We need a small radio-controlled tracked scraper that pushes manure out of sheep, cattle and poultry pens, so the farmer can clean up without walking in behind a shovel. It runs on a battery, with a blade in front that can be raised and lowered from the handset. Plan on 300 a year.

The pens set the size. The narrowest gates are 1,050 mm clear, some feed rails hang at 530 mm and it has to pass under them even with the blade fully up, and it must turn round in a 2,100 mm alley. Keep it under 120 kg so it can go up a trailer ramp with two people helping. I want at least 700 mm cleared per pass and no more than 2 mm left on a flat floor. A full heap is about 45 kg and takes a steady 450 N to push. On clean concrete the push can reach 550 N before the tracks slip. It should push a full heap at 0.9 m/s or better. Give it 90 mm of air under the belly, and lift the blade edge at least 90 mm for door sills. Slabs aren't level, so the blade will catch raised edges now and then.

Stay at 24 V, with an hour's work per charge at a mean draw of 360 W. It lives outdoors in wet manure and gets hosed down, though not with a pressure washer. It must stop when someone hits a stop button on the machine, when the radio signal is lost and when the power fails.

## Design

**What the pens and the heap ask for**

At 900 kg/m³, 45 kg of manure is 0.05 m³. A 45° heap against a blade 800 wide and 365 high holds 0.365² / 2 × 0.8 = 0.053 m³, so that is the blade. Height is capped by the feed rail: at full lift this blade's top reaches 477 mm, and one 420 high would touch 530.

I allow 100 N of rolling drag, so a steady push needs 550 N from the tracks. The 550 N peak push needs 650 N. At a mass budget of 90 kg, 550 N takes a friction of 550 / 883 = 0.62. More push would need ballast, which the mass limit discourages.

**Blade width against the tracks**

The tracks are bought rubber belts, 150 wide with 33 pitches of 60, set 758 apart. A 940 blade would cover them, but its heap would take about 530 N. That means (530 + 100) / 2 × 0.0955 m = 30 N m a side, over the motor's rating. I keep 800 and accept that the outer 54 mm of each belt runs on unscraped floor.

**Two motors, one for each track**

A single 700 W motor with clutches and brakes would steer by dragging one track, and could not turn on the spot. Two 350 W brushed gear motors can. Turning on the spot takes about 0.62 × 883 N × 0.688 m / 4 = 94 N m, or 124 N a track. With drag that is 17 N m at each sprocket.

A ten-tooth sprocket moves the belt 600 mm a turn on a pitch radius of 95.5. The steady push needs 550 / 2 × 0.0955 = 26 N m a side, against 27 rated. The 650 N case needs 31, against a 55 peak. The motor gives 350 W / 314 rad/s = 1.11 N m, and 30.25:1 with 80% efficiency makes 27 N m at 99 rpm.

The sprocket hangs 99 mm outside a 3 mm wall. A 6 mm motor plate is therefore welded to the wall, stands on the track beam and is braced by two gussets.

**Wheels that go in as units**

Each side has three 130 mm wheels at 344 spacing. Each has two 6204 bearings with a shaft seal in front of each. Bearings and spacers make a stack of 100 between plates 100.8 apart, and the axle is 99 long, so a finished wheel lifts in from below and two M10 bolts draw the plates up. The end axles slide 15 mm either way for belt tension.

The wheels are sand-cast iron, 1,800 a year. Turned from bar, each would start as a 7.3 kg blank, most of it swarf. The casting needs 2° of draft and a cored hub.

**A blade that is lifted but never pressed down**

Two 8 mm S355 arms pivot outside the front corners on 16 mm pins in bronze bushes. One actuator between the corners pulls the blade up. If its rod sat in a round hole, it could also push down with 3,000 × 0.079 / 0.383 = 620 N at the edge. That is most of the machine's weight taken off the tracks. So the rod's pin runs in a 15 mm slot. Lowered, the arms rest on two M10 stop bolts and the actuator runs on into the slot, which leaves the blade free to ride up about 35 mm.

Starting a lift against a 550 N push takes 151 N m for the push, about 40 for the blade and 19 for 5 kg of clinging manure. Over a 79 mm lever that is 2,650 N of the rated 3,000. At the top the lever is 53 mm. The weights alone are easy there, but a heap still pressing at 550 N would use nearly all the rating, so the operator should back off before lifting high. The lift takes 17 mm of stroke at 6 mm/s, about 3 s. The lead screw locks itself.

The actuator's rear pin stands above the front cross member and twists it with 245 N m at the rated pull, half to each end. A closed 90 × 30 × 2.5 tube sees 10 MPa of shear. An open channel of that size would see about 390 and yield.

The blade is a 3 mm S355 skin rolled to a 290 radius, with a 30 × 30 × 2 tube behind it. With 550 N at mid-span between the arms, the tube alone sees 80 N m / 1,960 mm³ = 41 MPa.

**Sheet frame and turned parts at 300 a year**

Press tools would not be worth making for these numbers. Walls, beams, ribs, floor and box are laser-cut, with simple bends where they need them, and tubes are sawn. Frame parts are S235, the box DC01. Pivot bosses, hubs, axles, spacers and pins are turned. Welded groups are powder-coated, with threads and clamped axle faces masked.

**Power, stopping and water**

A sealed 24 V, 20 Ah lithium pack holds 480 Wh. The driver limits each motor to 38 A, and with 3 A for the lift the three drives come to 79 A, behind an 80 A fuse. The motors' spring brakes add 2 × 8 / 24 = 0.7 A and the board 0.3, which makes 80, all the fuse is rated for, but only for moments. On the board the same 1.0 A would sit too close to a 1.1 A self-resetting fuse in a warm box, so that one is 2 A. The stop button cuts the coils of the main contactor and of both lift relays. At rest the contactor lays a 0.15 ohm resistor across the driver's supply, so the motors brake without power. That braking fades as the tracks slow, so each motor also has a sealed spring-applied brake of 1 N m on its inner end, held by the motor's tie bolts. Both brakes are wired across the contactor's coil and let go only while it is powered. Their thin cores run inside the motor leads.

The control box could sit between the motors, but their brakes are 296 apart and the box is 320 wide. A narrower one would crowd the gearbox bolts, which go in from inside. The box hangs behind the rear member instead, with its lid sloping toward a person standing behind. Its ends are plain plates, open only at the drain holes in their lower corners, and the lid closes on foam. The contactor is sealed and the driver potted. The control board is varnished, with its plugs masked.

Motor and battery leads leave the box through split grommets in its front wall. The lift's lead runs inside the left rail's lip, held by two ties.

**Building and servicing it**

The frame is welded and coated, then the wheels go in, and the floor slides in from the rear and takes four bolts. Gear motors enter from outside, sprockets are keyed on, and belts are levered over slackened idlers. Battery, box and blade follow. The stop bolts are set with the edge on a 0.8 mm shim, then the actuator is pinned. The cables go in before the lid, and each lid wire has a loop that lets the lid rise 120 mm.

**Check against the brief**

- Gate, 1,050: met, 921 over the tension lugs.
- Feed rail, 530: met, 477 at full powered lift.
- Alley, 2,100: met on geometry, 1,870 swept with the blade up.
- Mass, 120 kg: 90 kg is the budget, but adding up the groups gives nearer 103, without the trip edge asked for below. To be weighed with it.
- Cleared width, 700: met, 800. A strip of about 60 mm stays along a wall.
- Film, 2 mm: 0.8 as set. To be tested with the belts loaded.
- Push, 450 N steady and 550 N peak: the motors reach both on paper, but with under 1 N m to spare on the steady push. Rolling drag, gear losses and grip on a wet floor are to be tested.
- Speed, 0.9 m/s: met, 0.99 at rated load.
- Belly, 90: met between the tracks, 105 at the floor's front fold; open at the tension lugs. The tension lugs hang at 72 and stick out about 6 mm past the belt edges, but they belong to the tracks and leave 758 − 150 − 2 × 6 = 596 mm of belly clear between them. A stone close beside a belt can still catch them. That stays open: the lugs need a sloping guard, which isn't in the model yet, or the buyer, who has yet to be heard on it, must say whether 72 will do there.
- Edge lift, 90: met, 107.
- Raised slab edges: missed at full speed. I estimate the stops take a dead stop from about 0.4 m/s. Faster, the wall noses may bend slightly and the bolts need resetting. There is no trip edge. The blade needs a sprung one across the full 800, the end ribs' feet included, or those would catch instead. It must hold at 550 N and fold back at full speed, to be tested; its weight eats into the lift's spare 350 N, and there is less to spare at the top.
- One hour at 360 W: met, 1.3 h by capacity, even with the brakes' 16 W on top. Pushing flat out all the time, I expect about half an hour.
- Hosing and manure: to be tested. Louvres would need the jet kept off them, and nobody hosing will manage that, so the box has none. The driver's heat has to leave through the closed walls, and its temperature is to be tested too.
- Stopping: button and power failure are met by the circuit, on a 15° ramp too. Loss of signal depends on firmware still to be written and tested. The electric brake alone would not park the machine, and I expect a slow creep on such a ramp, where people stand. The spring brakes hold it there: that takes 103 × 9.81 × sin 15° / 2 × 0.0955 / 30.25 = 0.4 N m of each one's 1 N m. While the contactor is in they are released, so the firmware is also to drop it when the sticks have rested for a second. Until that works, the stop button parks the machine. With a flat battery the brakes resist a push of about 630 N, so it is charged where it stands.

I have yet to put the trip edge into the model below. It holds up release, because the pens demand it.

design.py (build123d, millimetres) builds the pieces and their assembly, and ends with product, the parts list, where each made piece names the folder of its shop programs. Its other words: bodies: what moves as one, the first standing still; joins: how the copies of a body hold; joints: a tree, each at 0 in the pose drawn; after: joints that move first; holds_by: the pair that keeps a setting, or hand, or load; stops: copies that meet at the end of a range; loops: pins that close a linkage; couples: gears, screws, belts and cables; rolls: how it runs on the floor; cables: drawn only; order: each copy with the way it comes from, and how far; show: about six seconds of the product at work; along: threaded on before the wire is fixed; digs: goes into the ground; yearly: how many are made in a year; spec: the ratings, loads, sizes and flows of such a product; drives: what moves each axis; tools: tool points with their payload; unit: two parts of one bought reducer or screw; tolerances: datums, sizes and fits that matter, by piece. Part 1 of 3:

FILE: design.py
"""Radio-controlled tracked manure scraper. It drives toward -y; its left side is +x."""

from math import acos, atan2, cos, degrees, dist, hypot, pi, radians, sin, sqrt, tan

from build123d import *


# ---- Stock thicknesses
BOX_T, LID_T, SHEET, PLATE, LUG_T, ARM_T, SPROCKET_T = 1.5, 2, 3, 4, 6, 8, 10
FLOOR_T, BRACKET_T, STOP_T = LID_T, ARM_T, SPROCKET_T
M3_HOLE, M4_HOLE, M6_HOLE, M8_HOLE, M10_HOLE = 3.2, 4.5, 6.6, 9, 11
CLINCH_HOLE, CLINCH_M6_HOLE, STANDOFF_HOLE = 5.4, 8.7, 4.2

# ---- Frame
HALF_W, FRONT, REAR, TOP = 280, -320, 478, 310
WALL_IN = HALF_W - SHEET
FLANGE, MEMBER_LIP, MEMBER_H = 30, 22, 88  # the flange is as wide as its lip needs
RAIL_LIP = 29  # as deep as a gooseneck punch clears
CORNER = FLANGE - 2 * SHEET  # a flange without its lip
FRONT_W, FRONT_H, FRONT_WALL = 30, 90, 2.5  # the front member's tube
WALL_FOOT, WALL_TOE, LIP_END = 112, -215, 165
THROAT_AT, THROAT_R = (-163, 204), 38
TIE_HOLES, TIE_Z, TIE_D = (88, -238), 290, 7
WALL_GUSSETS, GUSSET_W, GUSSET_H = (-70, 110), 44, 55
VENT_D = 6  # under the front member, for welding and baking

# ---- Undercarriage
TRACK_X, TRACK_W, LINKS, PITCH = 379, 150, 33, 60
BELT_T, CORD, TREAD_H = 12, 5, 13  # the cords lie 5 from the inner face
TREAD_X = 41
TREAD_TOP = [(13, 4), (18, 11), (24, 9), (20, 0), (26, -10), (20, -13), (11, -3)]
TREAD_ROOT = [(11, 12), (18, 18), (30, 14), (28, 0), (33, -14), (21, -20), (9, -12)]
SEAM_W, SEAM_H, STAR = 1.5, 0.8, (7, 10, 2)  # the mould's seam along the middle; a slit's half width, half length and waist
HORN_X, HORN_H, POCKET = 23, 22, (30, 25, 10, 14)  # pocket between two steel core bars: mouth, floor, depth, width
WHEEL_D, RIM_W, RIM_T, WEB_T, WHEEL_HUB_D, WHEEL_HUB_L, WHEEL_SHOULDER_D = 130, 26, 6, 6, 56, 70, 41
WHEEL_GRIP, DRAFT = 14, 2  # the hub's turned end, and the casting's draft
AXLE_Z = WHEEL_D / 2 + BELT_T + TREAD_H
MID_Y, HALF_BASE = 114, 344
AXLE_YS = (MID_Y - HALF_BASE, MID_Y, MID_Y + HALF_BASE)
BEARING_D, BEARING_W, AXLE_D, RING_D = 47, 14, 20, 28.6  # sealed bearing 6204-2RS
BEARING_PRESS = 0.02  # the turning outer ring sits tight
SEAL_W, SEAL_GAP = 7, 1  # shaft seal DIN 3760 AS 28 x 47 x 7 in front of each bearing
SPACER_D, SPACER_BORE, SPACER_L, SPACER_EASE = 28, 20.2, 24, 0.5
STACK = 3 * SPACER_L + 2 * BEARING_W  # what the axle's two bolts clamp between the plates
FORK_PLAY = 0.8  # room for the coat and the welding jig's scatter; the bolts draw the plates in
FORK = STACK + FORK_PLAY  # between the inner and the outer plate
AXLE_L, AXLE_FIT, AXLE_EASE, AXLE_THREAD = STACK - 1, 0.05, 0.8, 22
BEAM_TOP, BEAM_R, SHELF_L, WHEEL_SLOT = 130, 30, 640, 36
IDLER_TRAVEL = 30
TENON_YS, TENON_L, TENON_PLAY = (-290, -60, 60, 290), 30, 0.2  # they set the inner plate in the shelf
WASH_Y, WASH_SLOT = 122, (150, 30)  # openings in the inner plate, to hose the track out
LUG_FROM_AXLE, LUG_W, LUG_H = 100, 27, 36
THICK_WASHER, EYE_W, EYE_L = 4, 12, 140  # DIN 6340 M10, DIN 444 M10
ROD_OUT = 2 * THICK_WASHER + EYE_W / 2  # room for a spanner on the tension nuts

# ---- Track drives
SPROCKET_AT, MOTOR_AT = (312, 284), (283, 344)
TEETH, TOOTH_H, TOOTH_ROOT, TOOTH_TIP, SPOKES, SPOKE_W, WINDOW_R = 10, 9, 27, 22, 5, 16, (33, 76)
GUIDE_T, GUIDE_BORE = (RIM_W - SPROCKET_T) / 2, 163  # a ring on each side makes the sprocket as wide as a wheel's rim
PITCH_R = TEETH * PITCH / 2 / pi
HUB_D, HUB_SEAT_D, HUB_L, HUB_SHOULDER = 50, 42, 30, 10
SHAFT_D, SHAFT_FIT, KEY_W, KEYWAY_TO = 20, 0.02, 6, 12.8  # DIN 6885 key 6 x 6
HUB_X = TRACK_X - SPROCKET_T / 2 - HUB_SHOULDER
GEARBOX_BOLTS = [(SPROCKET_AT[0] + s * y, SPROCKET_AT[1] - z) for y, z in ((38, 74), (69, 4)) for s in (-1, 1)]
MOTOR_CUT_R, CAN_D, RING_OD = 64, 116, 124
CAN_WALL, POLE_GAP = 5, 50  # the can is the magnets' yoke; the room between the two magnets
SHIELD_X, CAN_X, HOUSING_X, RING_END = 180, 200, 288, 299
BRAKE_D, BRAKE_L, BRAKE_EAR = 56, 32, 3  # the spring-applied brake on the end shield
OUTLET_X, OUTLET_HOLE, OUTLET_H, OUTLET_L = 194, 9, 6, 11  # the lead's elbow on top of the end shield
OUTLET_TURNS = {1: 125, -1: 20}  # by side, from +x
FOOT_X = HALF_W + LUG_T
PLATE_FOOT, PLATE_GUSSET = 76, 60  # to either side of the sprocket
GUSSETS = [(HALF_W, y) for y in WALL_GUSSETS] + [(FOOT_X, SPROCKET_AT[0] + s * PLATE_GUSSET) for s in (-1, 1)]
CHAMBER_X, COVER_X, COVER_T, NOSE_X, CASE_WALL = 304, 334, 6, 360, 5
PINION, GEAR, MODULES, SHIFT = 12, 66, (1, 1.25), 0.35  # case-hardened teeth: 260 MPa at the root at peak torque, of 430 allowed
COUNTER_D = 12.5  # the countershaft between its bearings: under its pinion's root circle, and the shoulder for a 6000
STAGE = GEAR / PINION

# ---- Floor and battery
FLOOR_Z, FLOOR_FRONT, FLOOR_REAR, FLOOR_HALF, FLOOR_LIP = 121, -215, 380, 274, 20
FLOOR_APRON = (430, 16)  # a fold down the front edge; it passes between the front brackets as the plate slides in
REAR_BOLT, FLOOR_TAB_YS = (254, 284), (238, -90)
FRONT_BOLT = (236, -150)  # clear of the rail above it
BRACKET_W, TAB_W, TAB_L = 36, 28, 15
BATTERY, BATTERY_AT, BATTERY_LID = (120, 155, 92), (-200, 192), 12
PAD_W, PAD_T, PAD_SQUEEZE = 72, 6, 2  # soft closed-cell foam under the strap
BATTERY_Z = FLOOR_Z + PAD_T - PAD_SQUEEZE
TERMINALS = ((5, 66), (48, 66))
STRAP_X, STRAP_W, STRAP_FOOT = -222, 24, 30
STRAP_HALF = BATTERY[1] / 2 + 0.5 + SHEET
STRAP_BOLT = STRAP_HALF + 18

# ---- Blade, in its working place and measured from the pivot
PIVOT, RAISED = (-270, 274), 13
BLADE_W, BLADE_H, BLADE_R, BLADE_AHEAD = 800, 365, 290, 385
RIB_DEPTHS, RIB_RISES = (26, 40, 36), (25, 0, 8)  # an end rib at its foot, middle and top
BLADE_ARC = degrees(acos(sqrt(1 - (BLADE_H / 2 / BLADE_R) ** 2)))  # half of it
BLADE_CENTRE = (-BLADE_AHEAD - BLADE_R * cos(radians(BLADE_ARC)), BLADE_H / 2 - PIVOT[1])
BACK_R = BLADE_R + SHEET
TUBE, TUBE_WALL, TUBE_L, TUBE_ANGLE = 30, 2, 760, -21
TACKS, TACK_FROM, TACK_STEP, TACK_LEG, TACK_L = 7, 36, 10.5, 4, 9  # welds inside each end rib; angles on the skin
ARM_X, ARM_W = 290, 50
PIN_D, PIN_FIT, PIN_HEX, PIN_HEAD, PIN_THREAD = 16, 0.1, 24, 8, 15
PIN_RELIEF, PIN_RELIEF_D = 3, 9.4
BUSH_D, BUSH_BORE, BUSH_PRESS, BUSH_FLANGE_D, BUSH_FLANGE = 20, 16.2, 0.05, 26, 2.5
BOSS_D, BOSS_SPIGOT_D, BOSS_PROUD, BOSS_L, BOSS_SEAT = 40, 32, 3, 22, 5  # its body reaches the front member
THRUST_T, END_PLAY = 3, 0.5
PIN_HEAD_X = ARM_X + ARM_T / 2 + END_PLAY + THRUST_T
PIN_SHOULDER = PIN_HEAD_X - (HALF_W + BOSS_PROUD - BOSS_SEAT)
ROD_EYE, FLOAT, FLOAT_WAY = (-308, 21), 15, 190  # the rod's pin at the rear end of its slot, the slot's travel and direction
# Lowered, each arm lies on a stop bolt. These carry the push and any blow on the edge, and the actuator runs on into its slot.
# Backing them off lets the edge sink, to 32 below the tracks.
LOWERED = 0.4  # as the bolts are set: the edge skims the floor by 0.8, so the whole weight stays on the tracks
STOP_RUN, STOP_GAP, STOP_BLOCK, STOP_OUT, STOP_BOLT_L = 63, 7.6, (70, 26), 12, 30  # along and under the arm; the block and its end past the bolt

# ---- Lift actuator, measured along its rod from the rear pin
BASE_EYE, EYE_D, CHEEK_GAP, CHEEK_R = (-348, 340), 10, 21, 16
ACT_CASE, ACT_OFFSET, ACT_D, ACT_END, ACT_TUBE, ROD_D = (32, 58), 52, 50, 192, 38, 20
ACT_MODULE, ACT_PINION, ACT_GEAR, ACT_LEAD, STROKE = 0.8, 10, 55, 3, (-2, 23)
ACT_CAN_WALL, ACT_POLE_GAP = 2.5, 18
ACT_COLLAR, ACT_THRUST = 6, (12, 26, 9)  # the screw's collar, and the thrust ball bearing 51101 that takes its pull
ACT_SEAT_D, ACT_LIP = 29.9, (16, 4)  # the case's seat round that bearing, and the bore and thickness of its lip

# ---- Control box
BOX_W, BOX_D, BOX_FOOT, BOX_TOP, LID_SLOPE, LID_SKIRT = 320, 170, 204, 402, 15, 19
LID_SCREW_X, LID_SCREW_DOWN = 100, 12
LID_PLAY, LID_HOLE = 0.5, 5.5  # room for the bends and the coat; the rear wall springs out to close it
GASKET_GAP, RUBBER_T, FOAM_T = 0.8, 1, 1.2  # the panel gaskets, fitted and free
LID_GAP, LID_GASKET_W = 4, 8  # the box's rim stands so far under the lid, in a frame of foam
BOX_BOLT_XS, BOX_BOLT_Z = (-142, 0, 142), 279  # just under the rear member's lip
GROMMET_X, GROMMET_Z, GROMMET_HOLE = 130, 366, 25
DRAIN_D = 8
LID_ROW = 92  # the controls' distance from the lid's front edge
MASTER_X, STOP_X, METER_X, KEY_X = -118, -44, 46, 116
MASTER_CUT, STOP_CUT, METER_CUT, KEY_CUT = (42, 22), 22.5, (58, 24), (19.5, 17.5)
SOCKET_AT, SOCKET_CUT, AERIAL_AT, AERIAL_CUT = (-90, 300), 19.5, (106, 310), 10
BOX_FLOOR = BOX_FOOT + BOX_T
BOARD, BOARD_AT, BOARD_T, BOARD_INSET, STANDOFF_L = (80, 100), (104, 566), 1.6, 4.5, 8
BOARD_PLUGS = {"supply": (-24, -43), "stop": (-11, -43), "coil": (2, -43), "lift": (18, -43), "receiver": (4, 44), "driver": (-20, 44), "meter": (-33, 26)}
DRIVER, DRIVER_AT, DRIVER_HOLES = (100, 110), (-12, 566), (84, 94)
CONTACTOR_AT, FUSE_AT, BRANCH_FUSES = (-122, 606), (-122, 530), ((-122, 562), (-122, 498))
RESISTOR_AT, BRAKE_STUD = (-12, 634), (11, 15)  # the brake resistor, and the contactor's rest contact that feeds it
UNIT_HOLES, UNIT_FOOT = 52, 8
RECEIVER_AT = (68, 300)  # on the rear wall

# ---- Cables: the battery pair's sleeve, 2 x 2.5 mm2, 2 x 1 mm2, single cores of 10, 6 and 1 mm2, and the aerial
SLEEVE_D, MOTOR_LEAD_D, LIFT_LEAD_D, POWER_D, LINK_D, WIRE_D, AERIAL_D = 13, 8, 6.5, 5.8, 4.5, 2.4, 2
GROMMET_BORES = {1: [(-4.25, MOTOR_LEAD_D), (5, LIFT_LEAD_D)], -1: [(-4.5, SLEEVE_D), (7.25, MOTOR_LEAD_D)]}  # by side: x and diameter


# ---------------------------------------------------------------- geometry
def polar(centre, radius, angle):
    return centre[0] + radius * cos(radians(angle)), centre[1] + radius * sin(radians(angle))


def bearing_to(a, b):
    return degrees(atan2(b[1] - a[1], b[0] - a[0]))


def grid(centre, size):
    return [(centre[0] + i * size[0] / 2, centre[1] + j * size[1] / 2) for i in (-1, 1) for j in (-1, 1)]


def mesh_angle(mate_at, mate_teeth, mate_angle, at, teeth):
    """How far a gear is turned when its teeth stand in its mate's gaps."""
    line = bearing_to(mate_at, at)
    return line + 180 - (0.5 - (line - mate_angle) * mate_teeth / 360) * 360 / teeth


def tangents(circles):
    """For a band round (centre, radius) circles, anticlockwise: the outward direction of each straight."""
    return [bearing_to(a, b) - degrees(acos((r - q) / dist(a, b))) for (a, r), (b, q) in zip(circles, circles[1:] + circles[:1])]


def band(plane, circles, grow=0):
    """The face inside a taut band round the circles."""
    ways = tangents(circles)
    with BuildSketch(plane) as sketch:
        with BuildLine():
            for k, (centre, radius) in enumerate(circles):
                ahead, next_radius = circles[(k + 1) % len(circles)]
                CenterArc(centre, radius + grow, ways[k - 1], (ways[k] - ways[k - 1]) % 360)
                Line(polar(centre, radius + grow, ways[k]), polar(ahead, next_radius + grow, ways[k]))
        make_face()
    return sketch.sketch


def outline(plane, points):
    """A polygon; a third number rounds its corner."""
    with BuildSketch(plane) as sketch:
        Polygon(*[p[:2] for p in points], align=None)
        for x, y, radius in (p for p in points if len(p) == 3):
            fillet(sketch.vertices().sort_by_distance((x, y, 0))[0], radius)
    return sketch.sketch


def folded(plane, points, t):
    """The section of a folded sheet that lies to the left of the points, with inner radii of one thickness."""
    ways = [bearing_to(a, b) for a, b in zip(points, points[1:])]
    near, far = [points[0]], [polar(points[0], t, ways[0] + 90)]
    for point, before, after in zip(points[1:], ways, ways[1:]):
        turn = (after - before + 180) % 360 - 180
        near.append((*point, 2 * t if turn > 0 else t))
        far.append((*polar(point, t / cos(radians(turn / 2)), before + 90 + turn / 2), t if turn > 0 else 2 * t))
    return outline(plane, near + [points[-1], polar(points[-1], t, ways[-1] + 90)] + far[::-1])


def half_section(points):
    """(radius, z) points, to be revolved about z."""
    return outline(Plane.XZ, points)


def tube_section(bore, outside, start, end):
    return half_section([(bore / 2, start), (outside / 2, start), (outside / 2, end), (bore / 2, end)])


def gear_face(plane, module, teeth, shift):
    """Involute teeth of 20 degrees, the first one on +x."""
    pitch = module * teeth / 2
    base, root, tip = pitch * cos(radians(20)), pitch - (1.25 - shift) * module, pitch + (0.9 + shift) * module
    involute = lambda r: sqrt(max((r / base) ** 2 - 1, 0)) - acos(min(base / r, 1))
    half = (pi / 2 + 2 * shift * tan(radians(20)) - 0.06) / teeth + involute(pitch)
    start, steps = max(root, base), 4 if teeth < 20 else 2
    radii = [root] * (root < base) + [start + (tip - start) * k / steps for k in range(steps + 1)]
    flank = [(r, degrees(half - involute(r))) for r in radii]
    tooth = [(r, -a) for r, a in flank] + flank[::-1]
    return outline(plane, [polar((0, 0), r, a + 360 * k / teeth) for k in range(teeth) for r, a in tooth])


def across(x):
    return Plane.YZ.offset(x)


def level(z):
    return Plane.XY.offset(z)


def on_axis(side, x, at, angle=0):
    """A place whose z points outward on that side, x from the middle, turned by angle from +y toward +z."""
    return Plane((side * x, *at), x_dir=(0, *polar((0, 0), 1, angle)), z_dir=(side, 0, 0)).location


def facing(at, way, x_dir=(1, 0, 0)):
    return Plane(at, x_dir=x_dir, z_dir=way).location


def on_blade(radius, angle):
    return polar(BLADE_CENTRE, radius, angle)


def under_arm(run, depth):
    """A point of the frame, so far along the lowered push arm and so far under its edge."""
    return polar(polar(PIVOT, run, ARM_WAY - LOWERED), ARM_W / 2 + depth, ARM_WAY - LOWERED + 90)


ON_BASE = (Align.CENTER, Align.CENTER, Align.MIN)
HANGING = (Align.CENTER, Align.CENTER, Align.MAX)

# The track's cord line: round the rear idler, the sprocket and the front idler
LOOP = [((AXLE_YS[2], AXLE_Z), WHEEL_D / 2 + CORD), (SPROCKET_AT, PITCH_R), ((AXLE_YS[0], AXLE_Z), WHEEL_D / 2 + CORD)]
SPROCKET_ANGLE = 90

# The reducer's shafts
CENTRES = [m * (PINION + GEAR) / 2 for m in MODULES]
OFFSET = dist(SPROCKET_AT, MOTOR_AT)
SPREAD = degrees(acos((OFFSET**2 + CENTRES[1] ** 2 - CENTRES[0] ** 2) / (2 * OFFSET * CENTRES[1])))
COUNTER_AT = polar(SPROCKET_AT, CENTRES[1], bearing_to(SPROCKET_AT, MOTOR_AT) + SPREAD)
COUNTER_ANGLE = mesh_angle(SPROCKET_AT, GEAR, SPROCKET_ANGLE, COUNTER_AT, PINION)
ROTOR_ANGLE = mesh_angle(COUNTER_AT, GEAR, COUNTER_ANGLE, MOTOR_AT, PINION)
CHAMBER = [(SPROCKET_AT, 43.5), (MOTOR_AT, 9), (COUNTER_AT, 35)]

# The raised blade and the actuator between its two pins
BLADE_PLACE = Pos(0, *PIVOT) * Rot(-RAISED, 0, 0)
ARM_WAY = bearing_to((0, 0), on_blade(BACK_R + TUBE / 2, TUBE_ANGLE))
ROD_PIN = polar(PIVOT, hypot(*ROD_EYE), bearing_to((0, 0), ROD_EYE) - RAISED)
ACT_L = dist(BASE_EYE, ROD_PIN)
LANDED = dist(BASE_EYE, polar(PIVOT, hypot(*ROD_EYE), bearing_to((0, 0), ROD_EYE) - LOWERED)) - ACT_L  # the stroke at which the arms meet their stops
ROD_WAY = (0, *polar((0, 0), 1, bearing_to(BASE_EYE, ROD_PIN)))
ACT_PLACE = facing((0, *BASE_EYE), ROD_WAY)  # z along the rod, y toward the motor

# The lid's underside: y runs down the slope from the box's front top edge
LID_PLACE = Pos(0, REAR, BOX_TOP) * Rot(-LID_SLOPE, 0, 0)
LID_L = (BOX_D + LID_PLAY) / cos(radians(LID_SLOPE))
BOX_REAR, BOX_REAR_TOP = REAR + BOX_D, BOX_TOP - BOX_D * tan(radians(LID_SLOPE))
RIM_DROP = LID_GAP / cos(radians(LID_SLOPE))
RIM_FRONT, RIM_REAR = BOX_TOP - BOX_T * tan(radians(LID_SLOPE)) - RIM_DROP, BOX_REAR_TOP - RIM_DROP
BOARD_HOLES = grid((0, 0), (BOARD[0] - 2 * BOARD_INSET, BOARD[1] - 2 * BOARD_INSET))
BOARD_Z = BOX_FOOT + STANDOFF_L


def track_stations():
    """Places on the belt's inner face at each half pitch, z outward; the first lies over a sprocket tooth."""
    ways, pieces = tangents(LOOP), []
    for k, (centre, radius) in enumerate(LOOP):
        ahead, next_radius = LOOP[(k + 1) % 3]
        pieces.append((radius * radians((ways[k] - ways[k - 1]) % 360), centre, radius, ways[k - 1], True))
        pieces.append((dist(polar(centre, radius, ways[k]), polar(ahead, next_radius, ways[k])), centre, radius, ways[k], False))
    length = sum(p[0] for p in pieces)
    first = pieces[0][0] + pieces[1][0] + PITCH_R * radians((SPROCKET_ANGLE - ways[0]) % 360)
    places = []
    for n in range(2 * LINKS):
        run = (first + n * length / LINKS / 2) % length
        for span, centre, radius, way, curved in pieces:
            if run <= span:
                break
            run -= span
        way += degrees(run / radius) * curved
        point = polar(polar(centre, radius - CORD, way), 0 if curved else run, way + 90)
        places.append(facing((0, *point), (0, *polar((0, 0), 1, way))))
    return places


# ---------------------------------------------------------------- frame
def side_wall(hand):
    """A wall with its top flange and lip, the motor's cradle, the throat under its nose, and a sloping seat for the stop block."""
    bend, nose = TOP - 2 * SHEET, FRONT + FRONT_W
    throat_top, throat_foot = THROAT_AT[1] + THROAT_R, THROAT_AT[1] - THROAT_R
    cradle = sqrt(MOTOR_CUT_R**2 - (MOTOR_AT[1] - TOP) ** 2)
    with BuildPart() as part:
        with BuildSketch(across(WALL_IN)):
            add(outline(Plane.XY, [(nose, bend), (nose, bend - SHEET, 1.4), (nose - SHEET, bend - SHEET, 1.4), (nose - SHEET, TOP), (FRONT, TOP, 2 * FRONT_WALL),
                                   (FRONT, TOP - FRONT_H), *[under_arm(STOP_RUN + s * STOP_BLOCK[1] / 2, STOP_GAP) for s in (1, -1)],
                                   (PIVOT[0] - 10, TOP - FRONT_H, 20), (PIVOT[0] + 30, throat_top, 20),
                                   (THROAT_AT[0], throat_top), (THROAT_AT[0], throat_foot), (WALL_TOE, throat_foot, 20), (WALL_TOE, WALL_FOOT, 8),
                                   (REAR - SHEET, WALL_FOOT, 20), (REAR - SHEET, bend)]))
            with Locations(THROAT_AT):
                Circle(THROAT_R, mode=Mode.SUBTRACT)
            with Locations(MOTOR_AT):
                Circle(MOTOR_CUT_R, mode=Mode.SUBTRACT)
            with Locations(*GEARBOX_BOLTS):
                Circle(M8_HOLE / 2, mode=Mode.SUBTRACT)
            with Locations(PIVOT):
                Circle(BOSS_SPIGOT_D / 2 + 0.2, mode=Mode.SUBTRACT)
            with Locations(*[(y, TIE_Z) for y in TIE_HOLES]):
                Circle(TIE_D / 2, mode=Mode.SUBTRACT)
        extrude(amount=SHEET)
        shoulder = [(HALF_W, bend - SHEET), (HALF_W, TOP)]
        lipped, plain = [(HALF_W - FLANGE, TOP), (HALF_W - FLANGE, TOP - RAIL_LIP)], [(HALF_W - CORNER, TOP)]
        for start, end, rest in ((nose, LIP_END, lipped), (LIP_END, MOTOR_AT[0] - cradle, plain), (MOTOR_AT[0] + cradle, REAR - CORNER, plain)):
            extrude(folded(Plane.XZ.offset(-start), shoulder + rest, SHEET), end - start, dir=(0, 1, 0))
        with BuildSketch(across(HALF_W - FLANGE)):
            with Locations(*[(y, TIE_Z) for y in TIE_HOLES]):
                Circle(TIE_D / 2)
        extrude(amount=SHEET, mode=Mode.SUBTRACT)
        if hand < 0:
            mirror(about=Plane.YZ, mode=Mode.REPLACE)
    return part.part


def make_left_wall():
    return side_wall(1)


def make_right_wall():
    return side_wall(-1)


def box_tube(wide, high, wall, length):
    with BuildPart() as part:
        with BuildSketch(Plane.YZ):
            RectangleRounded(wide, high, 2 * wall)
            RectangleRounded(wide - 2 * wall, high - 2 * wall, wall, mode=Mode.SUBTRACT)
        extrude(amount=length / 2, both=True)
    return part.part


def make_front_member():
    """A closed tube, since the actuator twists it."""
    with BuildPart() as part:
        add(box_tube(FRONT_W, FRONT_H, FRONT_WALL, 2 * WALL_IN))
        with Locations(facing((0, 0, -FRONT_H / 2), (0, 0, -1))):
            Hole(VENT_D / 2, FRONT_WALL)
    return part.part


def make_rear_member():
    """A lipped channel; its web's outer face is y = 0 and its flange points to +y."""
    with BuildPart() as part:
        web = [(0, TOP), (0, TOP - MEMBER_H)]
        extrude(folded(Plane.YZ, [(CORNER, TOP)] + web, SHEET), HALF_W, both=True)
        extrude(folded(Plane.YZ, [(FLANGE, TOP - MEMBER_LIP), (FLANGE, TOP)] + web, SHEET), HALF_W - FLANGE, both=True)
        for x in BOX_BOLT_XS:
            with Locations(facing((x, 0, BOX_BOLT_Z), (0, 1, 0))):
                Cylinder(M6_HOLE / 2, SHEET, align=ON_BASE, mode=Mode.SUBTRACT)
    return part.part


def axle_plate(x, top):
    """The plate that carries one side of three axles by their M10 bolts: a slot at each end, a hole in the middle."""
    with BuildSketch(across(x)) as sketch:
        with Locations((0, AXLE_Z)):
            SlotCenterToCenter(2 * HALF_BASE + IDLER_TRAVEL, 2 * BEAM_R)
            Rectangle(SHELF_L, top - AXLE_Z, align=(Align.CENTER, Align.MIN))
            Circle(M10_HOLE / 2, mode=Mode.SUBTRACT)
            with Locations((-HALF_BASE, 0), (HALF_BASE, 0)):
                SlotCenterToCenter(IDLER_TRAVEL, M10_HOLE, mode=Mode.SUBTRACT)
    return sketch.sketch


def make_track_beam():
    """The outer axle plate and the shelf that ties it to the wall; x = 0 is the track's middle."""
    outer, bend = FORK / 2 + PLATE, BEAM_TOP - 2 * PLATE
    reach = sqrt((WHEEL_D / 2) ** 2 - (BEAM_TOP - PLATE - AXLE_Z) ** 2) + 12
    with BuildPart() as part:
        extrude(axle_plate(FORK / 2, bend), PLATE, dir=(1, 0, 0))
        with BuildSketch(across(FORK / 2)):
            with Locations((0, bend)):
                Rectangle(2 * (HALF_BASE + IDLER_TRAVEL + BEAM_R), PLATE, align=(Align.CENTER, Align.MIN))
        extrude(amount=PLATE, mode=Mode.SUBTRACT)
        extrude(folded(Plane.XZ, [(outer, bend - PLATE), (outer, BEAM_TOP), (HALF_W - TRACK_X, BEAM_TOP)], PLATE), SHELF_L / 2, both=True)
        with BuildSketch(level(BEAM_TOP)):
            SlotOverall(2 * reach, WHEEL_SLOT, rotation=90)
            with Locations((0, -HALF_BASE), (0, HALF_BASE)):
                SlotOverall(2 * reach + IDLER_TRAVEL, WHEEL_SLOT, rotation=90)
            with Locations(*[(-(FORK + PLATE) / 2, y) for y in TENON_YS]):
                Rectangle(PLATE + TENON_PLAY, TENON_L + 2 * TENON_PLAY)
        extrude(amount=-PLATE, mode=Mode.SUBTRACT)
    return part.part


def make_inner_plate():
    with BuildPart() as part:
        extrude(axle_plate(0, BEAM_TOP - PLATE), PLATE / 2, both=True)
        with Locations(*[(0, y, BEAM_TOP) for y in TENON_YS]):
            Box(PLATE, TENON_L, PLATE, align=HANGING)
        with BuildSketch(Plane.YZ):
            with Locations((-WASH_Y, AXLE_Z), (WASH_Y, AXLE_Z)):
                SlotOverall(*WASH_SLOT)
        extrude(amount=PLATE, both=True, mode=Mode.SUBTRACT)
    return part.part


def make_gusset():
    with BuildPart() as part:
        extrude(outline(Plane.XZ, [(8, 0), (GUSSET_W, 0), (GUSSET_W, 6), (6, GUSSET_H), (0, GUSSET_H), (0, 8)]), PLATE / 2, both=True)
    return part.part


def make_tension_lug():
    with BuildPart() as part:
        extrude(outline(Plane.XZ, [(0, -LUG_H / 2), (LUG_W, -LUG_H / 2, 6), (LUG_W, LUG_H / 2, 6), (0, LUG_H / 2)]), LUG_T / 2, both=True)
        with Locations(facing((ROD_OUT, 0, 0), (0, 1, 0))):
            Cylinder(M10_HOLE / 2, LUG_T, mode=Mode.SUBTRACT)
    return part.part


def make_motor_plate():
    """It stands on the track beam, braced by two gussets on its outer face, so the track's pull doesn't bend the wall."""
    front, rear = GEARBOX_BOLTS[2:]
    with BuildPart() as part:
        with BuildSketch(Plane.YZ):
            add(outline(Plane.XY, [(SPROCKET_AT[0] - PLATE_FOOT, BEAM_TOP), (SPROCKET_AT[0] + PLATE_FOOT, BEAM_TOP),
                                   (rear[0] + 16, rear[1] + 16, 16), (front[0] - 16, front[1] + 16)]))
            with Locations((SPROCKET_AT[0], BEAM_TOP + 32)):
                SlotOverall(2 * PLATE_GUSSET - 36, 36, mode=Mode.SUBTRACT)
            with Locations(MOTOR_AT):
                Circle(MOTOR_CUT_R, mode=Mode.SUBTRACT)
            with Locations(*GEARBOX_BOLTS):
                Circle(M8_HOLE / 2, mode=Mode.SUBTRACT)
        extrude(amount=LUG_T / 2, both=True)
    return part.part


def floor_bracket(bolt):
    """Tapped M8."""
    reach = WALL_IN - bolt[0]
    with BuildPart() as part:
        extrude(outline(Plane.XY, [(reach, -BRACKET_W / 2), (reach, BRACKET_W / 2), (-16, BRACKET_W / 2, 8), (-16, -BRACKET_W / 2, 8)]), BRACKET_T, dir=(0, 0, -1))
        Hole(4)
    return part.part


def make_floor_bracket():
    return floor_bracket(REAR_BOLT)


def make_front_floor_bracket():
    return floor_bracket(FRONT_BOLT)


def make_stop_block():
    """Tapped M10 for the stop bolt, whose axis is z; it is welded under the wall's nose and along the front member."""
    long, wide = STOP_BLOCK
    with BuildPart() as part:
        with BuildSketch():
            with Locations((STOP_OUT - long / 2, 0)):
                RectangleRounded(long, wide, 3)
        extrude(amount=-STOP_T)
        Hole(5)
    return part.part


def make_floor_tab():
    with BuildPart() as part:
        extrude(outline(Plane.XY, [(0, -TAB_W / 2), (0, TAB_W / 2), (-TAB_L, TAB_W / 2, 3), (-TAB_L, -TAB_W / 2, 3)]), PLATE, dir=(0, 0, 1))
    return part.part


def make_actuator_cheek():
    """It saddles the front member's top edge."""
    with BuildPart() as part:
        with BuildSketch(Plane.YZ):
            add(band(Plane.XY, [(BASE_EYE, CHEEK_R), ((FRONT - 1, TOP - 20), 6), ((FRONT + 22, TOP + 1), 6)]))
            add(outline(Plane.XY, [(FRONT, TOP, 2 * FRONT_WALL), (FRONT, TOP - FRONT_H), (FRONT + FRONT_W, TOP - FRONT_H), (FRONT + FRONT_W, TOP)]),
                mode=Mode.SUBTRACT)
            with Locations(BASE_EYE):
                Circle(EYE_D / 2 + 0.15, mode=Mode.SUBTRACT)
        extrude(amount=LUG_T / 2, both=True)
    return part.part


def make_pivot_boss():
    """z = 0 is its outer face; the spigot passes through the wall from inside. The pin's shoulder sits in the counterbore, its M12 thread behind."""
    shoulder = -BOSS_PROUD - SHEET
    with BuildPart() as part:
        revolve(half_section([(PIN_D / 2 + 0.5, 0), (BOSS_SPIGOT_D / 2 - 0.5, 0), (BOSS_SPIGOT_D / 2, -0.5), (BOSS_SPIGOT_D / 2, shoulder), (BOSS_D / 2, shoulder),
                              (BOSS_D / 2, -BOSS_L), (6, -BOSS_L), (6, -BOSS_SEAT), (PIN_D / 2, -BOSS_SEAT), (PIN_D / 2, -0.5)]))
    return part.part


def make_floor_plate():
    under, fold = FLOOR_Z - FLOOR_T, FLOOR_FRONT - FLOOR_T
    with BuildPart() as part:
        extrude(folded(Plane.YZ, [(FLOOR_FRONT, under), (FLOOR_REAR, under), (FLOOR_REAR, under + FLOOR_LIP)], FLOOR_T), FLOOR_HALF, both=True)
        extrude(folded(Plane.YZ, [(fold, FLOOR_Z - FLOOR_APRON[1]), (fold, under), (0, under)], FLOOR_T), FLOOR_APRON[0] / 2, both=True)
        with Locations(*[(s * x, y, FLOOR_Z) for s in (-1, 1) for x, y in (REAR_BOLT, FRONT_BOLT)]):
            Hole(M10_HOLE / 2)
        with Locations(*[(STRAP_X, BATTERY_AT[1] + s * STRAP_BOLT, FLOOR_Z) for s in (-1, 1)]):
            Hole(M6_HOLE / 2)
    return part.part


def make_battery_strap():
    high, foot = BATTERY_Z + BATTERY[2] - FLOOR_Z, STRAP_HALF + STRAP_FOOT
    inner = STRAP_HALF - SHEET
    with BuildPart() as part:
        extrude(folded(Plane.YZ, [(-foot, 0), (-inner, 0), (-inner, high), (inner, high), (inner, 0), (foot, 0)], SHEET), STRAP_W / 2, both=True)
        with Locations((0, -STRAP_BOLT, SHEET), (0, STRAP_BOLT, SHEET)):
            Hole(CLINCH_M6_HOLE / 2, SHEET)
    return part.part


def make_battery_pad():
    with BuildPart() as part:
        with BuildSketch():
            RectangleRounded(PAD_W, BATTERY[1] - 6, 5)
        extrude(amount=PAD_T)
    return part.part


# ---------------------------------------------------------------- undercarriage
SEAT = SPACER_L / 2 + BEARING_W  # a wheel bearing's outer face


def wheel_section(stock=0):
    """A wheel's outside from hub end to hub end; with stock, as it is cast."""
    slope, hub, rim = tan(radians(DRAFT)), WHEEL_HUB_D / 2 + 2.5, WHEEL_D / 2 + stock
    end, side, web = WHEEL_HUB_L / 2 + stock, RIM_W / 2, WEB_T / 2
    hub_at = lambda z: hub - (z - web) * slope
    inner = WHEEL_D / 2 - RIM_T
    upper = [(rim - side * slope * bool(stock), side), (inner + (side - web) * slope, side), (inner, web, 3), (hub, web, 4), (hub_at(end), end)]
    lower = [(p[0], -p[1], *p[2:]) for p in upper[::-1]]
    if stock:
        return lower + [(rim, 0)] + upper
    return [(WHEEL_HUB_D / 2, -end), (WHEEL_HUB_D / 2, WHEEL_GRIP - end), (hub_at(end - WHEEL_GRIP), WHEEL_GRIP - end)] + lower[1:] + upper


def make_wheel():
    """From each end a bearing is pressed against the middle shoulder, which is as long as the spacer, and a seal after it."""
    end, bore = WHEEL_HUB_L / 2, (BEARING_D - BEARING_PRESS) / 2
    seat = [(bore + 1, end), (bore, end - 1), (bore, SPACER_L / 2), (WHEEL_SHOULDER_D / 2, SPACER_L / 2)]
    with BuildPart() as part:
        revolve(half_section(wheel_section() + seat + [(r, -z) for r, z in seat[::-1]]))
    return part.part


def make_axle():
    """It ends inside the outer spacers, so the wheel goes between the plates as one unit."""
    with BuildPart() as part:
        Cylinder((AXLE_D - AXLE_FIT) / 2, AXLE_L)
        chamfer(part.edges().filter_by(GeomType.CIRCLE), AXLE_EASE)
        with Locations(facing((0, 0, AXLE_L / 2), (0, 0, 1)), facing((0, 0, -AXLE_L / 2), (0, 0, -1))):
            Cylinder(5, AXLE_THREAD, align=HANGING, mode=Mode.SUBTRACT)
            Cylinder(4.25, AXLE_THREAD + 4, align=HANGING, mode=Mode.SUBTRACT)
    return part.part


def make_spacer():
    with BuildPart() as part:
        revolve(tube_section(SPACER_BORE, SPACER_D, -SPACER_L / 2, SPACER_L / 2))
        chamfer(part.edges().filter_by(GeomType.CIRCLE).group_by(SortBy.RADIUS)[-1], SPACER_EASE)
    return part.part


def make_sprocket_plate():
    root = PITCH_R - CORD
    with BuildSketch() as windows:
        Circle(WINDOW_R[1])
        Circle(WINDOW_R[0], mode=Mode.SUBTRACT)
        with PolarLocations(0, SPOKES):
            Rectangle(root, SPOKE_W, align=(Align.MIN, Align.CENTER), mode=Mode.SUBTRACT)
        fillet(windows.vertices(), 7)
    with BuildPart() as part:
        with BuildSketch():
            Circle(root)
            foot = sqrt(root**2 - (TOOTH_ROOT / 2) ** 2)
            with PolarLocations(0, TEETH):
                add(outline(Plane.XY, [(foot, -TOOTH_ROOT / 2), (root + TOOTH_H, -TOOTH_TIP / 2, 3), (root + TOOTH_H, TOOTH_TIP / 2, 3), (foot, TOOTH_ROOT / 2)]))
            add(windows.sketch, mode=Mode.SUBTRACT)
            Circle(HUB_SEAT_D / 2 + 0.15, mode=Mode.SUBTRACT)
        extrude(amount=SPROCKET_T)
    return part.part


def make_sprocket_ring():
    """It carries the belt beside the teeth and runs between the guide horns."""
    with BuildPart() as part:
        with BuildSketch():
            Circle(PITCH_R - CORD)
            Circle(GUIDE_BORE / 2, mode=Mode.SUBTRACT)
        extrude(amount=GUIDE_T)
    return part.part


def make_sprocket_hub():
    bore = SHAFT_D / 2
    with BuildPart() as part:
        revolve(half_section([(bore + 0.5, 0), (HUB_D / 2, 0), (HUB_D / 2, HUB_SHOULDER), (HUB_SEAT_D / 2, HUB_SHOULDER), (HUB_SEAT_D / 2, HUB_L - 1),
                              (HUB_SEAT_D / 2 - 1, HUB_L), (bore, HUB_L), (bore, 0.5)]))
        Box(KEYWAY_TO, KEY_W, HUB_L, align=(Align.MIN, Align.CENTER, Align.MIN), mode=Mode.SUBTRACT)
    return part.part


def make_track():
    """An endless rubber belt with pairs of bone-shaped blocks outside. At each pitch a steel core bar lies across it and carries two guide horns;
    the sprocket's teeth enter the pockets between the bars and push on the steel. The cords run to either side of the pockets."""
    # Bars and cords are one solid with the rubber
    stations = track_stations()
    mirrored = lambda half: half + [(-x, y) for x, y in half[::-1]]
    with BuildPart() as block:
        loft([outline(level(BELT_T - 3), mirrored(TREAD_ROOT)), outline(level(BELT_T + TREAD_H), mirrored(TREAD_TOP))], ruled=True)
    with BuildPart() as horn:
        loft([outline(level(z), [(-w, -l), (w, -l), (w, l), (-w, l)]) for z, w, l in ((1, 8, 13), (-HORN_H, 4, 5))], ruled=True)
    with BuildPart() as pocket:
        mouth, floor, depth, width = POCKET
        extrude(outline(Plane.YZ, [(-mouth / 2, -3), (mouth / 2, -3), (mouth / 2, 0), (floor / 2, depth), (-floor / 2, depth), (-mouth / 2, 0)]),
                width / 2, both=True)
        with BuildSketch(level(depth - 1)):
            wide, long, waist = STAR
            Polygon((wide, 0), (waist, waist), (0, long), (-waist, waist), (-wide, 0), (-waist, -waist), (0, -long), (waist, -waist), align=None)
        extrude(amount=BELT_T)
    with BuildPart() as part:
        extrude(band(Plane.YZ, LOOP, BELT_T - CORD), TRACK_W / 2, both=True)
        extrude(band(Plane.YZ, LOOP, BELT_T - CORD + SEAM_H), SEAM_W / 2, both=True)
        extrude(band(Plane.YZ, LOOP, -CORD), TRACK_W / 2, both=True, mode=Mode.SUBTRACT)
        with Locations(*stations[1::2]):
            with Locations((-TREAD_X, 0), (TREAD_X, 0)):
                add(block.part)
            with Locations((-HORN_X, 0), (HORN_X, 0)):
                add(horn.part)
        with Locations(*stations[::2]):
            add(pocket.part, mode=Mode.SUBTRACT)
    return part.part


# ---------------------------------------------------------------- the bought gear motor; z of its round parts is the distance from the robot's middle
# Bearings and seal as (axis, bore, outside, from, to)
ROTOR_BEARINGS = [(MOTOR_AT, 12, 28, x, x + 8) for x in (SHIELD_X + 5, HOUSING_X + 2)]
COUNTER_BEARINGS = [(COUNTER_AT, 10, 26, x, x + 8) for x in (CHAMBER_X - 8, COVER_X)]
TAIL_BEARING, OUTPUT_BEARING, OUTPUT_SEAL = (SPROCKET_AT, 15, 32, CHAMBER_X - 9, CHAMBER_X), (SPROCKET_AT,
        25, 47, COVER_X, COVER_X + 12), (SPROCKET_AT, 25, 40, NOSE_X - 7, NOSE_X)
TIE_BOLT_R, TIE_BOLT_L, COVER_SCREW_L = 48, 120, 16  # M5 through brake and motor, M4 round the cover
MOTOR_TIES = [(MOTOR_AT[0] + s * TIE_BOLT_R, MOTOR_AT[1]) for s in (-1, 1)]
COVER_SCREWS = [polar(SPROCKET_AT, 48, a) for a in (-5, 50, 245, 300)] + [polar(COUNTER_AT, 39.5, a) for a in (160, 220)]
HOUSING_THREADS = [(FOOT_X, GEARBOX_BOLTS, 8, 17), (HOUSING_X, MOTOR_TIES, 5, RING_END - HOUSING_X), (COVER_X - 12, COVER_SCREWS, 4, 12)]  # from x, places, size, depth


def gear_case(x):
    """The outline of housing and cover, with a boss at each screw; it passes 10 mm under the track and 8 beside its horns."""
    with BuildSketch(across(x)) as sketch:
        add(band(Plane.XY, CHAMBER, CASE_WALL))
        with Locations(*COVER_SCREWS):
            Circle(4.4)
    return sketch.sketch


def gear_housing(hand):
    with BuildPart() as part:
        low_front, low_rear, front, rear = GEARBOX_BOLTS
        with BuildSketch(across(FOOT_X)):
            add(band(Plane.XY, [(p, 11) for p in (low_front, low_rear, rear, front)]))
            with Locations(MOTOR_AT):
                Circle(CAN_D / 2 + 1, mode=Mode.SUBTRACT)
        extrude(amount=RING_END - FOOT_X)
        with Locations(*[on_axis(1, RING_END, p) for p in GEARBOX_BOLTS]):
            Cylinder(9, CHAMBER_X - RING_END, align=ON_BASE)
        with Locations(on_axis(1, HOUSING_X, MOTOR_AT)):
            Cylinder(RING_OD / 2, RING_END - HOUSING_X, align=ON_BASE)
        extrude(gear_case(HOUSING_X), COVER_X - HOUSING_X, dir=(1, 0, 0))
        extrude(band(across(CHAMBER_X), CHAMBER), COVER_X - CHAMBER_X, dir=(1, 0, 0), mode=Mode.SUBTRACT)
        for at, bore, outside, start, end in (COUNTER_BEARINGS[0], TAIL_BEARING):
            with Locations(on_axis(1, start, at)):
                Cylinder(outside / 2, end - start, align=ON_BASE, mode=Mode.SUBTRACT)
                Cylinder(bore / 2 + 3, 1, align=HANGING, mode=Mode.SUBTRACT)
        with Locations(on_axis(1, HOUSING_X, MOTOR_AT)):
            Cylinder(14, ROTOR_BEARINGS[1][4] - HOUSING_X, align=ON_BASE, mode=Mode.SUBTRACT)
            Cylinder(8.5, CHAMBER_X - HOUSING_X, align=ON_BASE, mode=Mode.SUBTRACT)
        for x, places, d, depth in HOUSING_THREADS:
            with Locations(*[on_axis(1, x, p) for p in places]):
                Cylinder(d / 2, depth, align=ON_BASE, mode=Mode.SUBTRACT)
        if hand < 0:
            mirror(about=Plane.YZ, mode=Mode.REPLACE)
    return part.part


def gear_cover(hand):
    with BuildPart() as part:
        extrude(gear_case(COVER_X), COVER_T, dir=(1, 0, 0))
        for at, radius, end in ((SPROCKET_AT, 29, NOSE_X), (COUNTER_AT, 17, COVER_X + 12)):
            with Locations(on_axis(1, COVER_X, at)):
                Cylinder(radius, end - COVER_X, align=ON_BASE)
        with Locations(*[on_axis(1, COVER_X, p) for p in COVER_SCREWS]):
            Cylinder(M4_HOLE / 2, COVER_T, align=ON_BASE, mode=Mode.SUBTRACT)
        for at, bore, outside, start, end in (COUNTER_BEARINGS[1], OUTPUT_BEARING, OUTPUT_SEAL):
            with Locations(on_axis(1, start, at)):
                Cylinder(outside / 2, end - start, align=ON_BASE, mode=Mode.SUBTRACT)
        with Locations(on_axis(1, COVER_X, SPROCKET_AT)):
            Cylinder(17, NOSE_X - COVER_X, align=ON_BASE, mode=Mode.SUBTRACT)
        with Locations(on_axis(1, COVER_X, COUNTER_AT)):
            Cylinder(8, 9, align=ON_BASE, mode=Mode.SUBTRACT)
        if hand < 0:
            mirror(about=Plane.YZ, mode=Mode.REPLACE)
    return part.part


def make_left_gear_housing():
    return gear_housing(1)


def make_right_gear_housing():
    return gear_housing(-1)


def make_left_gear_cover():
    return gear_cover(1)


def make_right_gear_cover():
    return gear_cover(-1)


def make_motor_stator():
    """The steel can with its two ferrite magnets."""
    with BuildPart() as part:
        revolve(tube_section(CAN_D - 2 * CAN_WALL, CAN_D, CAN_X, HOUSING_X))
        with BuildSketch(level(CAN_X + 26)):
            Circle(CAN_D / 2 - CAN_WALL)
            Circle(43, mode=Mode.SUBTRACT)
            Rectangle(POLE_GAP, CAN_D, mode=Mode.SUBTRACT)
        extrude(amount=52)
    return part.part


def make_motor_shield():
    """The brush end: a stepped rim, a raised bearing boss with ribs, two holes for the tie bolts and the lead's outlet."""
    rim, face = RING_OD / 2, SHIELD_X + 3
    with BuildPart() as part:
        revolve(half_section([(9, SHIELD_X), (19, SHIELD_X), (21, face), (30, face), (31, face - 2),
                              (35, face - 2), (36, face), (rim - 4, face, 3), (rim - 4, face + 7),
                              (rim, face + 7, 1.5), (rim, CAN_X), (rim - 9, CAN_X), (rim - 9, face + 4), (18, face + 4), (18, SHIELD_X + 13), (14, SHIELD_X + 13),
                              (14, SHIELD_X + 5), (9, SHIELD_X + 5)]))
        with Locations((0, 0, face)):
            with PolarLocations(25.5, 6, 30):
                Box(11, 3, 2, align=HANGING)
            with PolarLocations(TIE_BOLT_R, 2, 90):
                Cylinder(2.75, 4, align=ON_BASE, mode=Mode.SUBTRACT)
            with Locations((47, 0)):
                Box(12, 16, 2.5, align=HANGING)
        with Locations((0, 0, face + 4)):  # brush holders
            with PolarLocations(36, 2):
                Box(26, 14, 24, align=ON_BASE)
        with Locations(facing((rim, 0, OUTLET_X), (1, 0, 0), (0, 1, 0))):
            Cylinder(OUTLET_HOLE / 2, 10, align=HANGING, mode=Mode.SUBTRACT)
    return part.part


def make_motor_brake():
    """A sealed spring-applied brake round the disc on the rotor's tail, drawn released; the motor's tie bolts hold its two ears."""
    # Housing, coil and springs are one solid
    end = SHIELD_X - BRAKE_L
    with BuildPart() as part:
        revolve(half_section([(0, end), (BRAKE_D / 2, end, 3), (BRAKE_D / 2, SHIELD_X), (9, SHIELD_X), (9, SHIELD_X - 4), (23, SHIELD_X - 4),
                              (23, SHIELD_X - 12), (7, SHIELD_X - 12), (7, SHIELD_X - 16), (0, SHIELD_X - 16)]))
        with BuildSketch(level(SHIELD_X - BRAKE_EAR)):
            SlotOverall(2 * TIE_BOLT_R + 12, 12, rotation=90)
            Circle(20, mode=Mode.SUBTRACT)
        extrude(amount=BRAKE_EAR)
        with Locations(*[(0, s * TIE_BOLT_R, SHIELD_X) for s in (-1, 1)]):
            Cylinder(6, 3, align=ON_BASE)
            Cylinder(2.75, 2 * BRAKE_EAR, mode=Mode.SUBTRACT)
    return part.part


def make_motor_elbow():
    """The moulded rubber elbow through which the lead leaves the end shield, along +x."""
    with BuildPart() as part:
        revolve(half_section([(0, -8), (OUTLET_HOLE / 2, -8), (OUTLET_HOLE / 2, 0), (7, 0), (7, 2 * OUTLET_H + 1, 4), (0, 2 * OUTLET_H + 1)]))
        with Locations(facing((0, 0, OUTLET_H), (1, 0, 0), (0, 1, 0))):
            Cylinder(MOTOR_LEAD_D / 2 + 1.2, OUTLET_L, align=ON_BASE)
    return part.part


def make_motor_rotor():
    """Shaft, brake disc, commutator, wound armature and the first pinion."""
    with BuildPart() as part:
        revolve(half_section([(0, SHIELD_X - 15), (5.98, SHIELD_X - 15), (5.98, SHIELD_X - 11), (22, SHIELD_X - 11),
                              (22, SHIELD_X - 5), (5.98, SHIELD_X - 5), (5.98, SHIELD_X + 13), (8, SHIELD_X + 13),
                              (8, CAN_X - 3), (22.5, CAN_X - 3), (22.5, CAN_X + 14), (36, CAN_X + 16),
                              (36, CAN_X + 28), (42, CAN_X + 28), (42, CAN_X + 76), (36, CAN_X + 76),
                              (32, HOUSING_X - 4), (8, HOUSING_X - 4), (8, HOUSING_X + 2), (5.98, HOUSING_X + 2),
                              (5.98, CHAMBER_X), (0, CHAMBER_X)]))
        extrude(gear_face(level(CHAMBER_X), MODULES[0], PINION, SHIFT), 11, dir=(0, 0, 1))
    return part.part


def make_countershaft():
    with BuildPart() as part:
        revolve(half_section([(0, CHAMBER_X - 8), (4.98, CHAMBER_X - 8), (4.98, CHAMBER_X), (COUNTER_D / 2, CHAMBER_X),
                              (COUNTER_D / 2, COVER_X), (4.98, COVER_X), (4.98, COVER_X + 8), (0, COVER_X + 8)]))
        extrude(gear_face(level(CHAMBER_X + 2), MODULES[0], GEAR, -SHIFT), 8, dir=(0, 0, 1))
        extrude(gear_face(level(CHAMBER_X + 10), MODULES[1], PINION, SHIFT), 19, dir=(0, 0, 1))
    return part.part


def make_output_shaft():
    """With its gear, its 6 x 6 key and an M8 thread in its end."""
    end, seat = HUB_X + HUB_L - 1, (SHAFT_D - SHAFT_FIT) / 2
    with BuildPart() as part:
        revolve(half_section([(0, CHAMBER_X - 9), (7.48, CHAMBER_X - 9), (7.48, CHAMBER_X), (10, CHAMBER_X),
                              (10, CHAMBER_X + 12), (15, CHAMBER_X + 12), (15, COVER_X), (12.48, COVER_X),
                              (12.48, HUB_X), (seat, HUB_X), (seat, end - 1), (seat - 1, end), (4, end), (4, end - 22), (0, end - 22)]))
        extrude(gear_face(level(CHAMBER_X + 12), MODULES[1], GEAR, -SHIFT), 16, dir=(0, 0, 1))
        with BuildSketch(across(6.5)):
            with Locations((0, HUB_X + 14)):
                SlotOverall(25, KEY_W - 0.02, rotation=90)
        extrude(amount=KEY_W)
    return part.part


def ring(bore, outside, width):  # washers and gaskets; also bearings, without their balls and seals
    with BuildPart() as part:
        revolve(tube_section(bore, outside, 0, width))
    return part.part


def lip_seal(bore, outside, wide):
    """A radial shaft seal with its closed face on top; its lip and its rubber jacket are drawn as moulded, into shaft and bore."""
    shaft, seat = bore / 2, outside / 2 + 0.35
    with BuildPart() as part:
        revolve(half_section([(seat, 0), (seat, wide), (shaft + 1, wide), (shaft - 0.5, 2), (shaft + 0.8, 0.8),
                              (shaft + 2, 0.8), (shaft + 2.5, wide - 1.5), (seat - 1.5, wide - 1.5), (seat - 1.5, 0)]))
    return part.part

def make_output_seal():
    _, bore, outside, start, end = OUTPUT_SEAL
    return lip_seal(bore, outside, end - start)


def make_wheel_seal():
    return lip_seal(SPACER_D, BEARING_D, SEAL_W)


def seated_ring(seat):
    _, bore, outside, start, end = seat
    return ring(bore, outside, end - start)


# ---------------------------------------------------------------- blade
def blade_band(depths, rises):
    """The face between the skin's back and an arc that lies so far ahead of its foot, middle and top, in those directions."""
    back = [on_blade(BACK_R, angle) for angle in (-BLADE_ARC, 0, BLADE_ARC)]
    front = [polar(point, depth, 180 - rise) for point, depth, rise in zip(back, depths, rises)]
    with BuildSketch(Plane.YZ) as sketch:
        with BuildLine():
            ThreePointArc(*back)
            ThreePointArc(*front)
            Line(back[0], front[0])
            Line(back[2], front[2])
        make_face()
    return sketch.sketch


def behind_skin(points):
    """A rib's outline, less what lies ahead of the skin's back, and notched over the tube."""
    with BuildSketch() as sketch:
        add(points)
        with Locations(BLADE_CENTRE):
            Circle(BACK_R, mode=Mode.SUBTRACT)
        with Locations(on_blade(BACK_R + TUBE / 2 - 2, TUBE_ANGLE)):
            Rectangle(TUBE + 4, TUBE + 0.4, rotation=TUBE_ANGLE, mode=Mode.SUBTRACT)
    return sketch.sketch


def make_blade_skin():
    with BuildPart() as part:
        extrude(blade_band([SHEET] * 3, (BLADE_ARC, 0, -BLADE_ARC)), BLADE_W / 2 - PLATE, both=True)
    return part.part


def make_end_rib():
    """A crescent that keeps the load on the blade; its foot rises like a ski."""
    with BuildPart() as part:
        extrude(blade_band(RIB_DEPTHS, RIB_RISES), PLATE / 2, both=True)
    return part.part


def make_tack_weld():
    """A bead in the corner between skin and end rib; z runs along the seam."""
    with BuildPart() as part:
        with BuildSketch(Plane.XZ):
            Ellipse(TACK_LEG, TACK_L / 2)
            Rectangle(TACK_LEG, TACK_L, align=(Align.MIN, Align.CENTER), mode=Mode.INTERSECT)
        revolve(revolution_arc=90)
    return part.part


def make_blade_tube():
    return box_tube(TUBE, TUBE, TUBE_WALL, TUBE_L)


def make_push_arm():
    """A flat bar from the pivot to the tube; its foot spreads along the skin's back."""
    edge = lambda run, side: polar(polar((0, 0), run, ARM_WAY), ARM_W / 2, ARM_WAY + side * 90)
    with BuildPart() as part:
        with BuildSketch(Plane.YZ):
            add(behind_skin(outline(Plane.XY, [edge(0, 1), (*edge(320, 1), 30), (*on_blade(BACK_R + TUBE + 12, TUBE_ANGLE - 5), 6),
                                               on_blade(BACK_R + 10, TUBE_ANGLE - 9), on_blade(BACK_R - 30, TUBE_ANGLE - 9),
                                               on_blade(BACK_R - 30, 0), on_blade(BACK_R + 12, 0), (*edge(290, -1), 40), edge(0, -1)])))
            Circle(ARM_W / 2)
            Circle(BUSH_D / 2, mode=Mode.SUBTRACT)
        extrude(amount=ARM_T / 2, both=True)
    return part.part


def make_lift_rib():
    """It runs up the skin's back from the tube and carries the rod's pin in a slot: the actuator lifts the blade, but can't press it down."""
    with BuildPart() as part:
        with BuildSketch(Plane.YZ):
            add(behind_skin(outline(Plane.XY, [on_blade(BACK_R - 60, TUBE_ANGLE - 9), on_blade(BACK_R + 10, TUBE_ANGLE - 9),
                                               (*on_blade(BACK_R + TUBE + 12, TUBE_ANGLE - 5), 6),
                                               (*on_blade(BACK_R + 55, 0), 100), (ROD_EYE[0] + 14, ROD_EYE[1] + 14, 16),
                                               on_blade(BACK_R + 8, 33), on_blade(BACK_R - 60, 33)])))
            with Locations(polar(ROD_EYE, FLOAT / 2, FLOAT_WAY)):
                SlotCenterToCenter(FLOAT, EYE_D + 0.3, rotation=FLOAT_WAY, mode=Mode.SUBTRACT)
        extrude(amount=LUG_T / 2, both=True)
    return part.part


def make_pivot_bush():
    seat = (BUSH_D + BUSH_PRESS) / 2
    with BuildPart() as part:
        revolve(half_section([(BUSH_BORE / 2, -BUSH_FLANGE), (BUSH_FLANGE_D / 2, -BUSH_FLANGE), (BUSH_FLANGE_D / 2, 0),
                              (seat, 0), (seat, ARM_T - 0.5), (seat - 0.5, ARM_T), (BUSH_BORE / 2 + 0.5, ARM_T),
                              (BUSH_BORE / 2, ARM_T - 0.5)]))
    return part.part


def make_pivot_pin():
    """A hexagon-head shoulder pin with an M12 thread behind a relief; z = 0 is under its head."""
    shank, tip = (PIN_D - PIN_FIT) / 2, -PIN_SHOULDER - PIN_THREAD
    with BuildPart() as part:
        with BuildSketch():
            RegularPolygon(PIN_HEX / 2, 6, major_radius=False)
        extrude(amount=PIN_HEAD)
        revolve(half_section([(0, 0), (shank, 0), (shank, 0.5 - PIN_SHOULDER), (shank - 0.5, -PIN_SHOULDER), (PIN_RELIEF_D / 2, -PIN_SHOULDER),
                              (PIN_RELIEF_D / 2, -PIN_SHOULDER - PIN_RELIEF), (6, -PIN_SHOULDER - PIN_RELIEF), (6, tip + 1.2), (4.8, tip), (0, tip)]))
        revolve(half_section([(PIN_HEX / 2 - 0.5, PIN_HEAD), (PIN_HEX / 2 + 2.5, PIN_HEAD - 1.7), (PIN_HEX / 2 + 2.5, PIN_HEAD)]), mode=Mode.SUBTRACT)
    return part.part


# ---------------------------------------------------------------- the bought lift actuator; z runs along the rod from the rear pin
ACT_CHAMBER = (ACT_CASE[0] + 4, ACT_CASE[1] - 6)
ACT_IDLER = (0, ACT_OFFSET / 2)
ACT_THRUST_Z = ACT_CASE[1] + ACT_COLLAR
ACT_TIE_L, ACT_MOTOR_TIES, ACT_TUBE_TIES = ACT_END - ACT_CASE[1] + 5, [(-20, 0), (20, 0)], grid((0, 0), (28, 28))  # M3
ACT_TIES = [(x, y + ACT_OFFSET) for x, y in ACT_MOTOR_TIES] + ACT_TUBE_TIES
ACT_SCREW_ANGLE = 0
ACT_IDLER_ANGLE = mesh_angle((0, 0), ACT_GEAR, ACT_SCREW_ANGLE, ACT_IDLER, ACT_PINION)
ACT_ROTOR_ANGLE = mesh_angle(ACT_IDLER, ACT_GEAR, ACT_IDLER_ANGLE, (0, ACT_OFFSET), ACT_PINION)
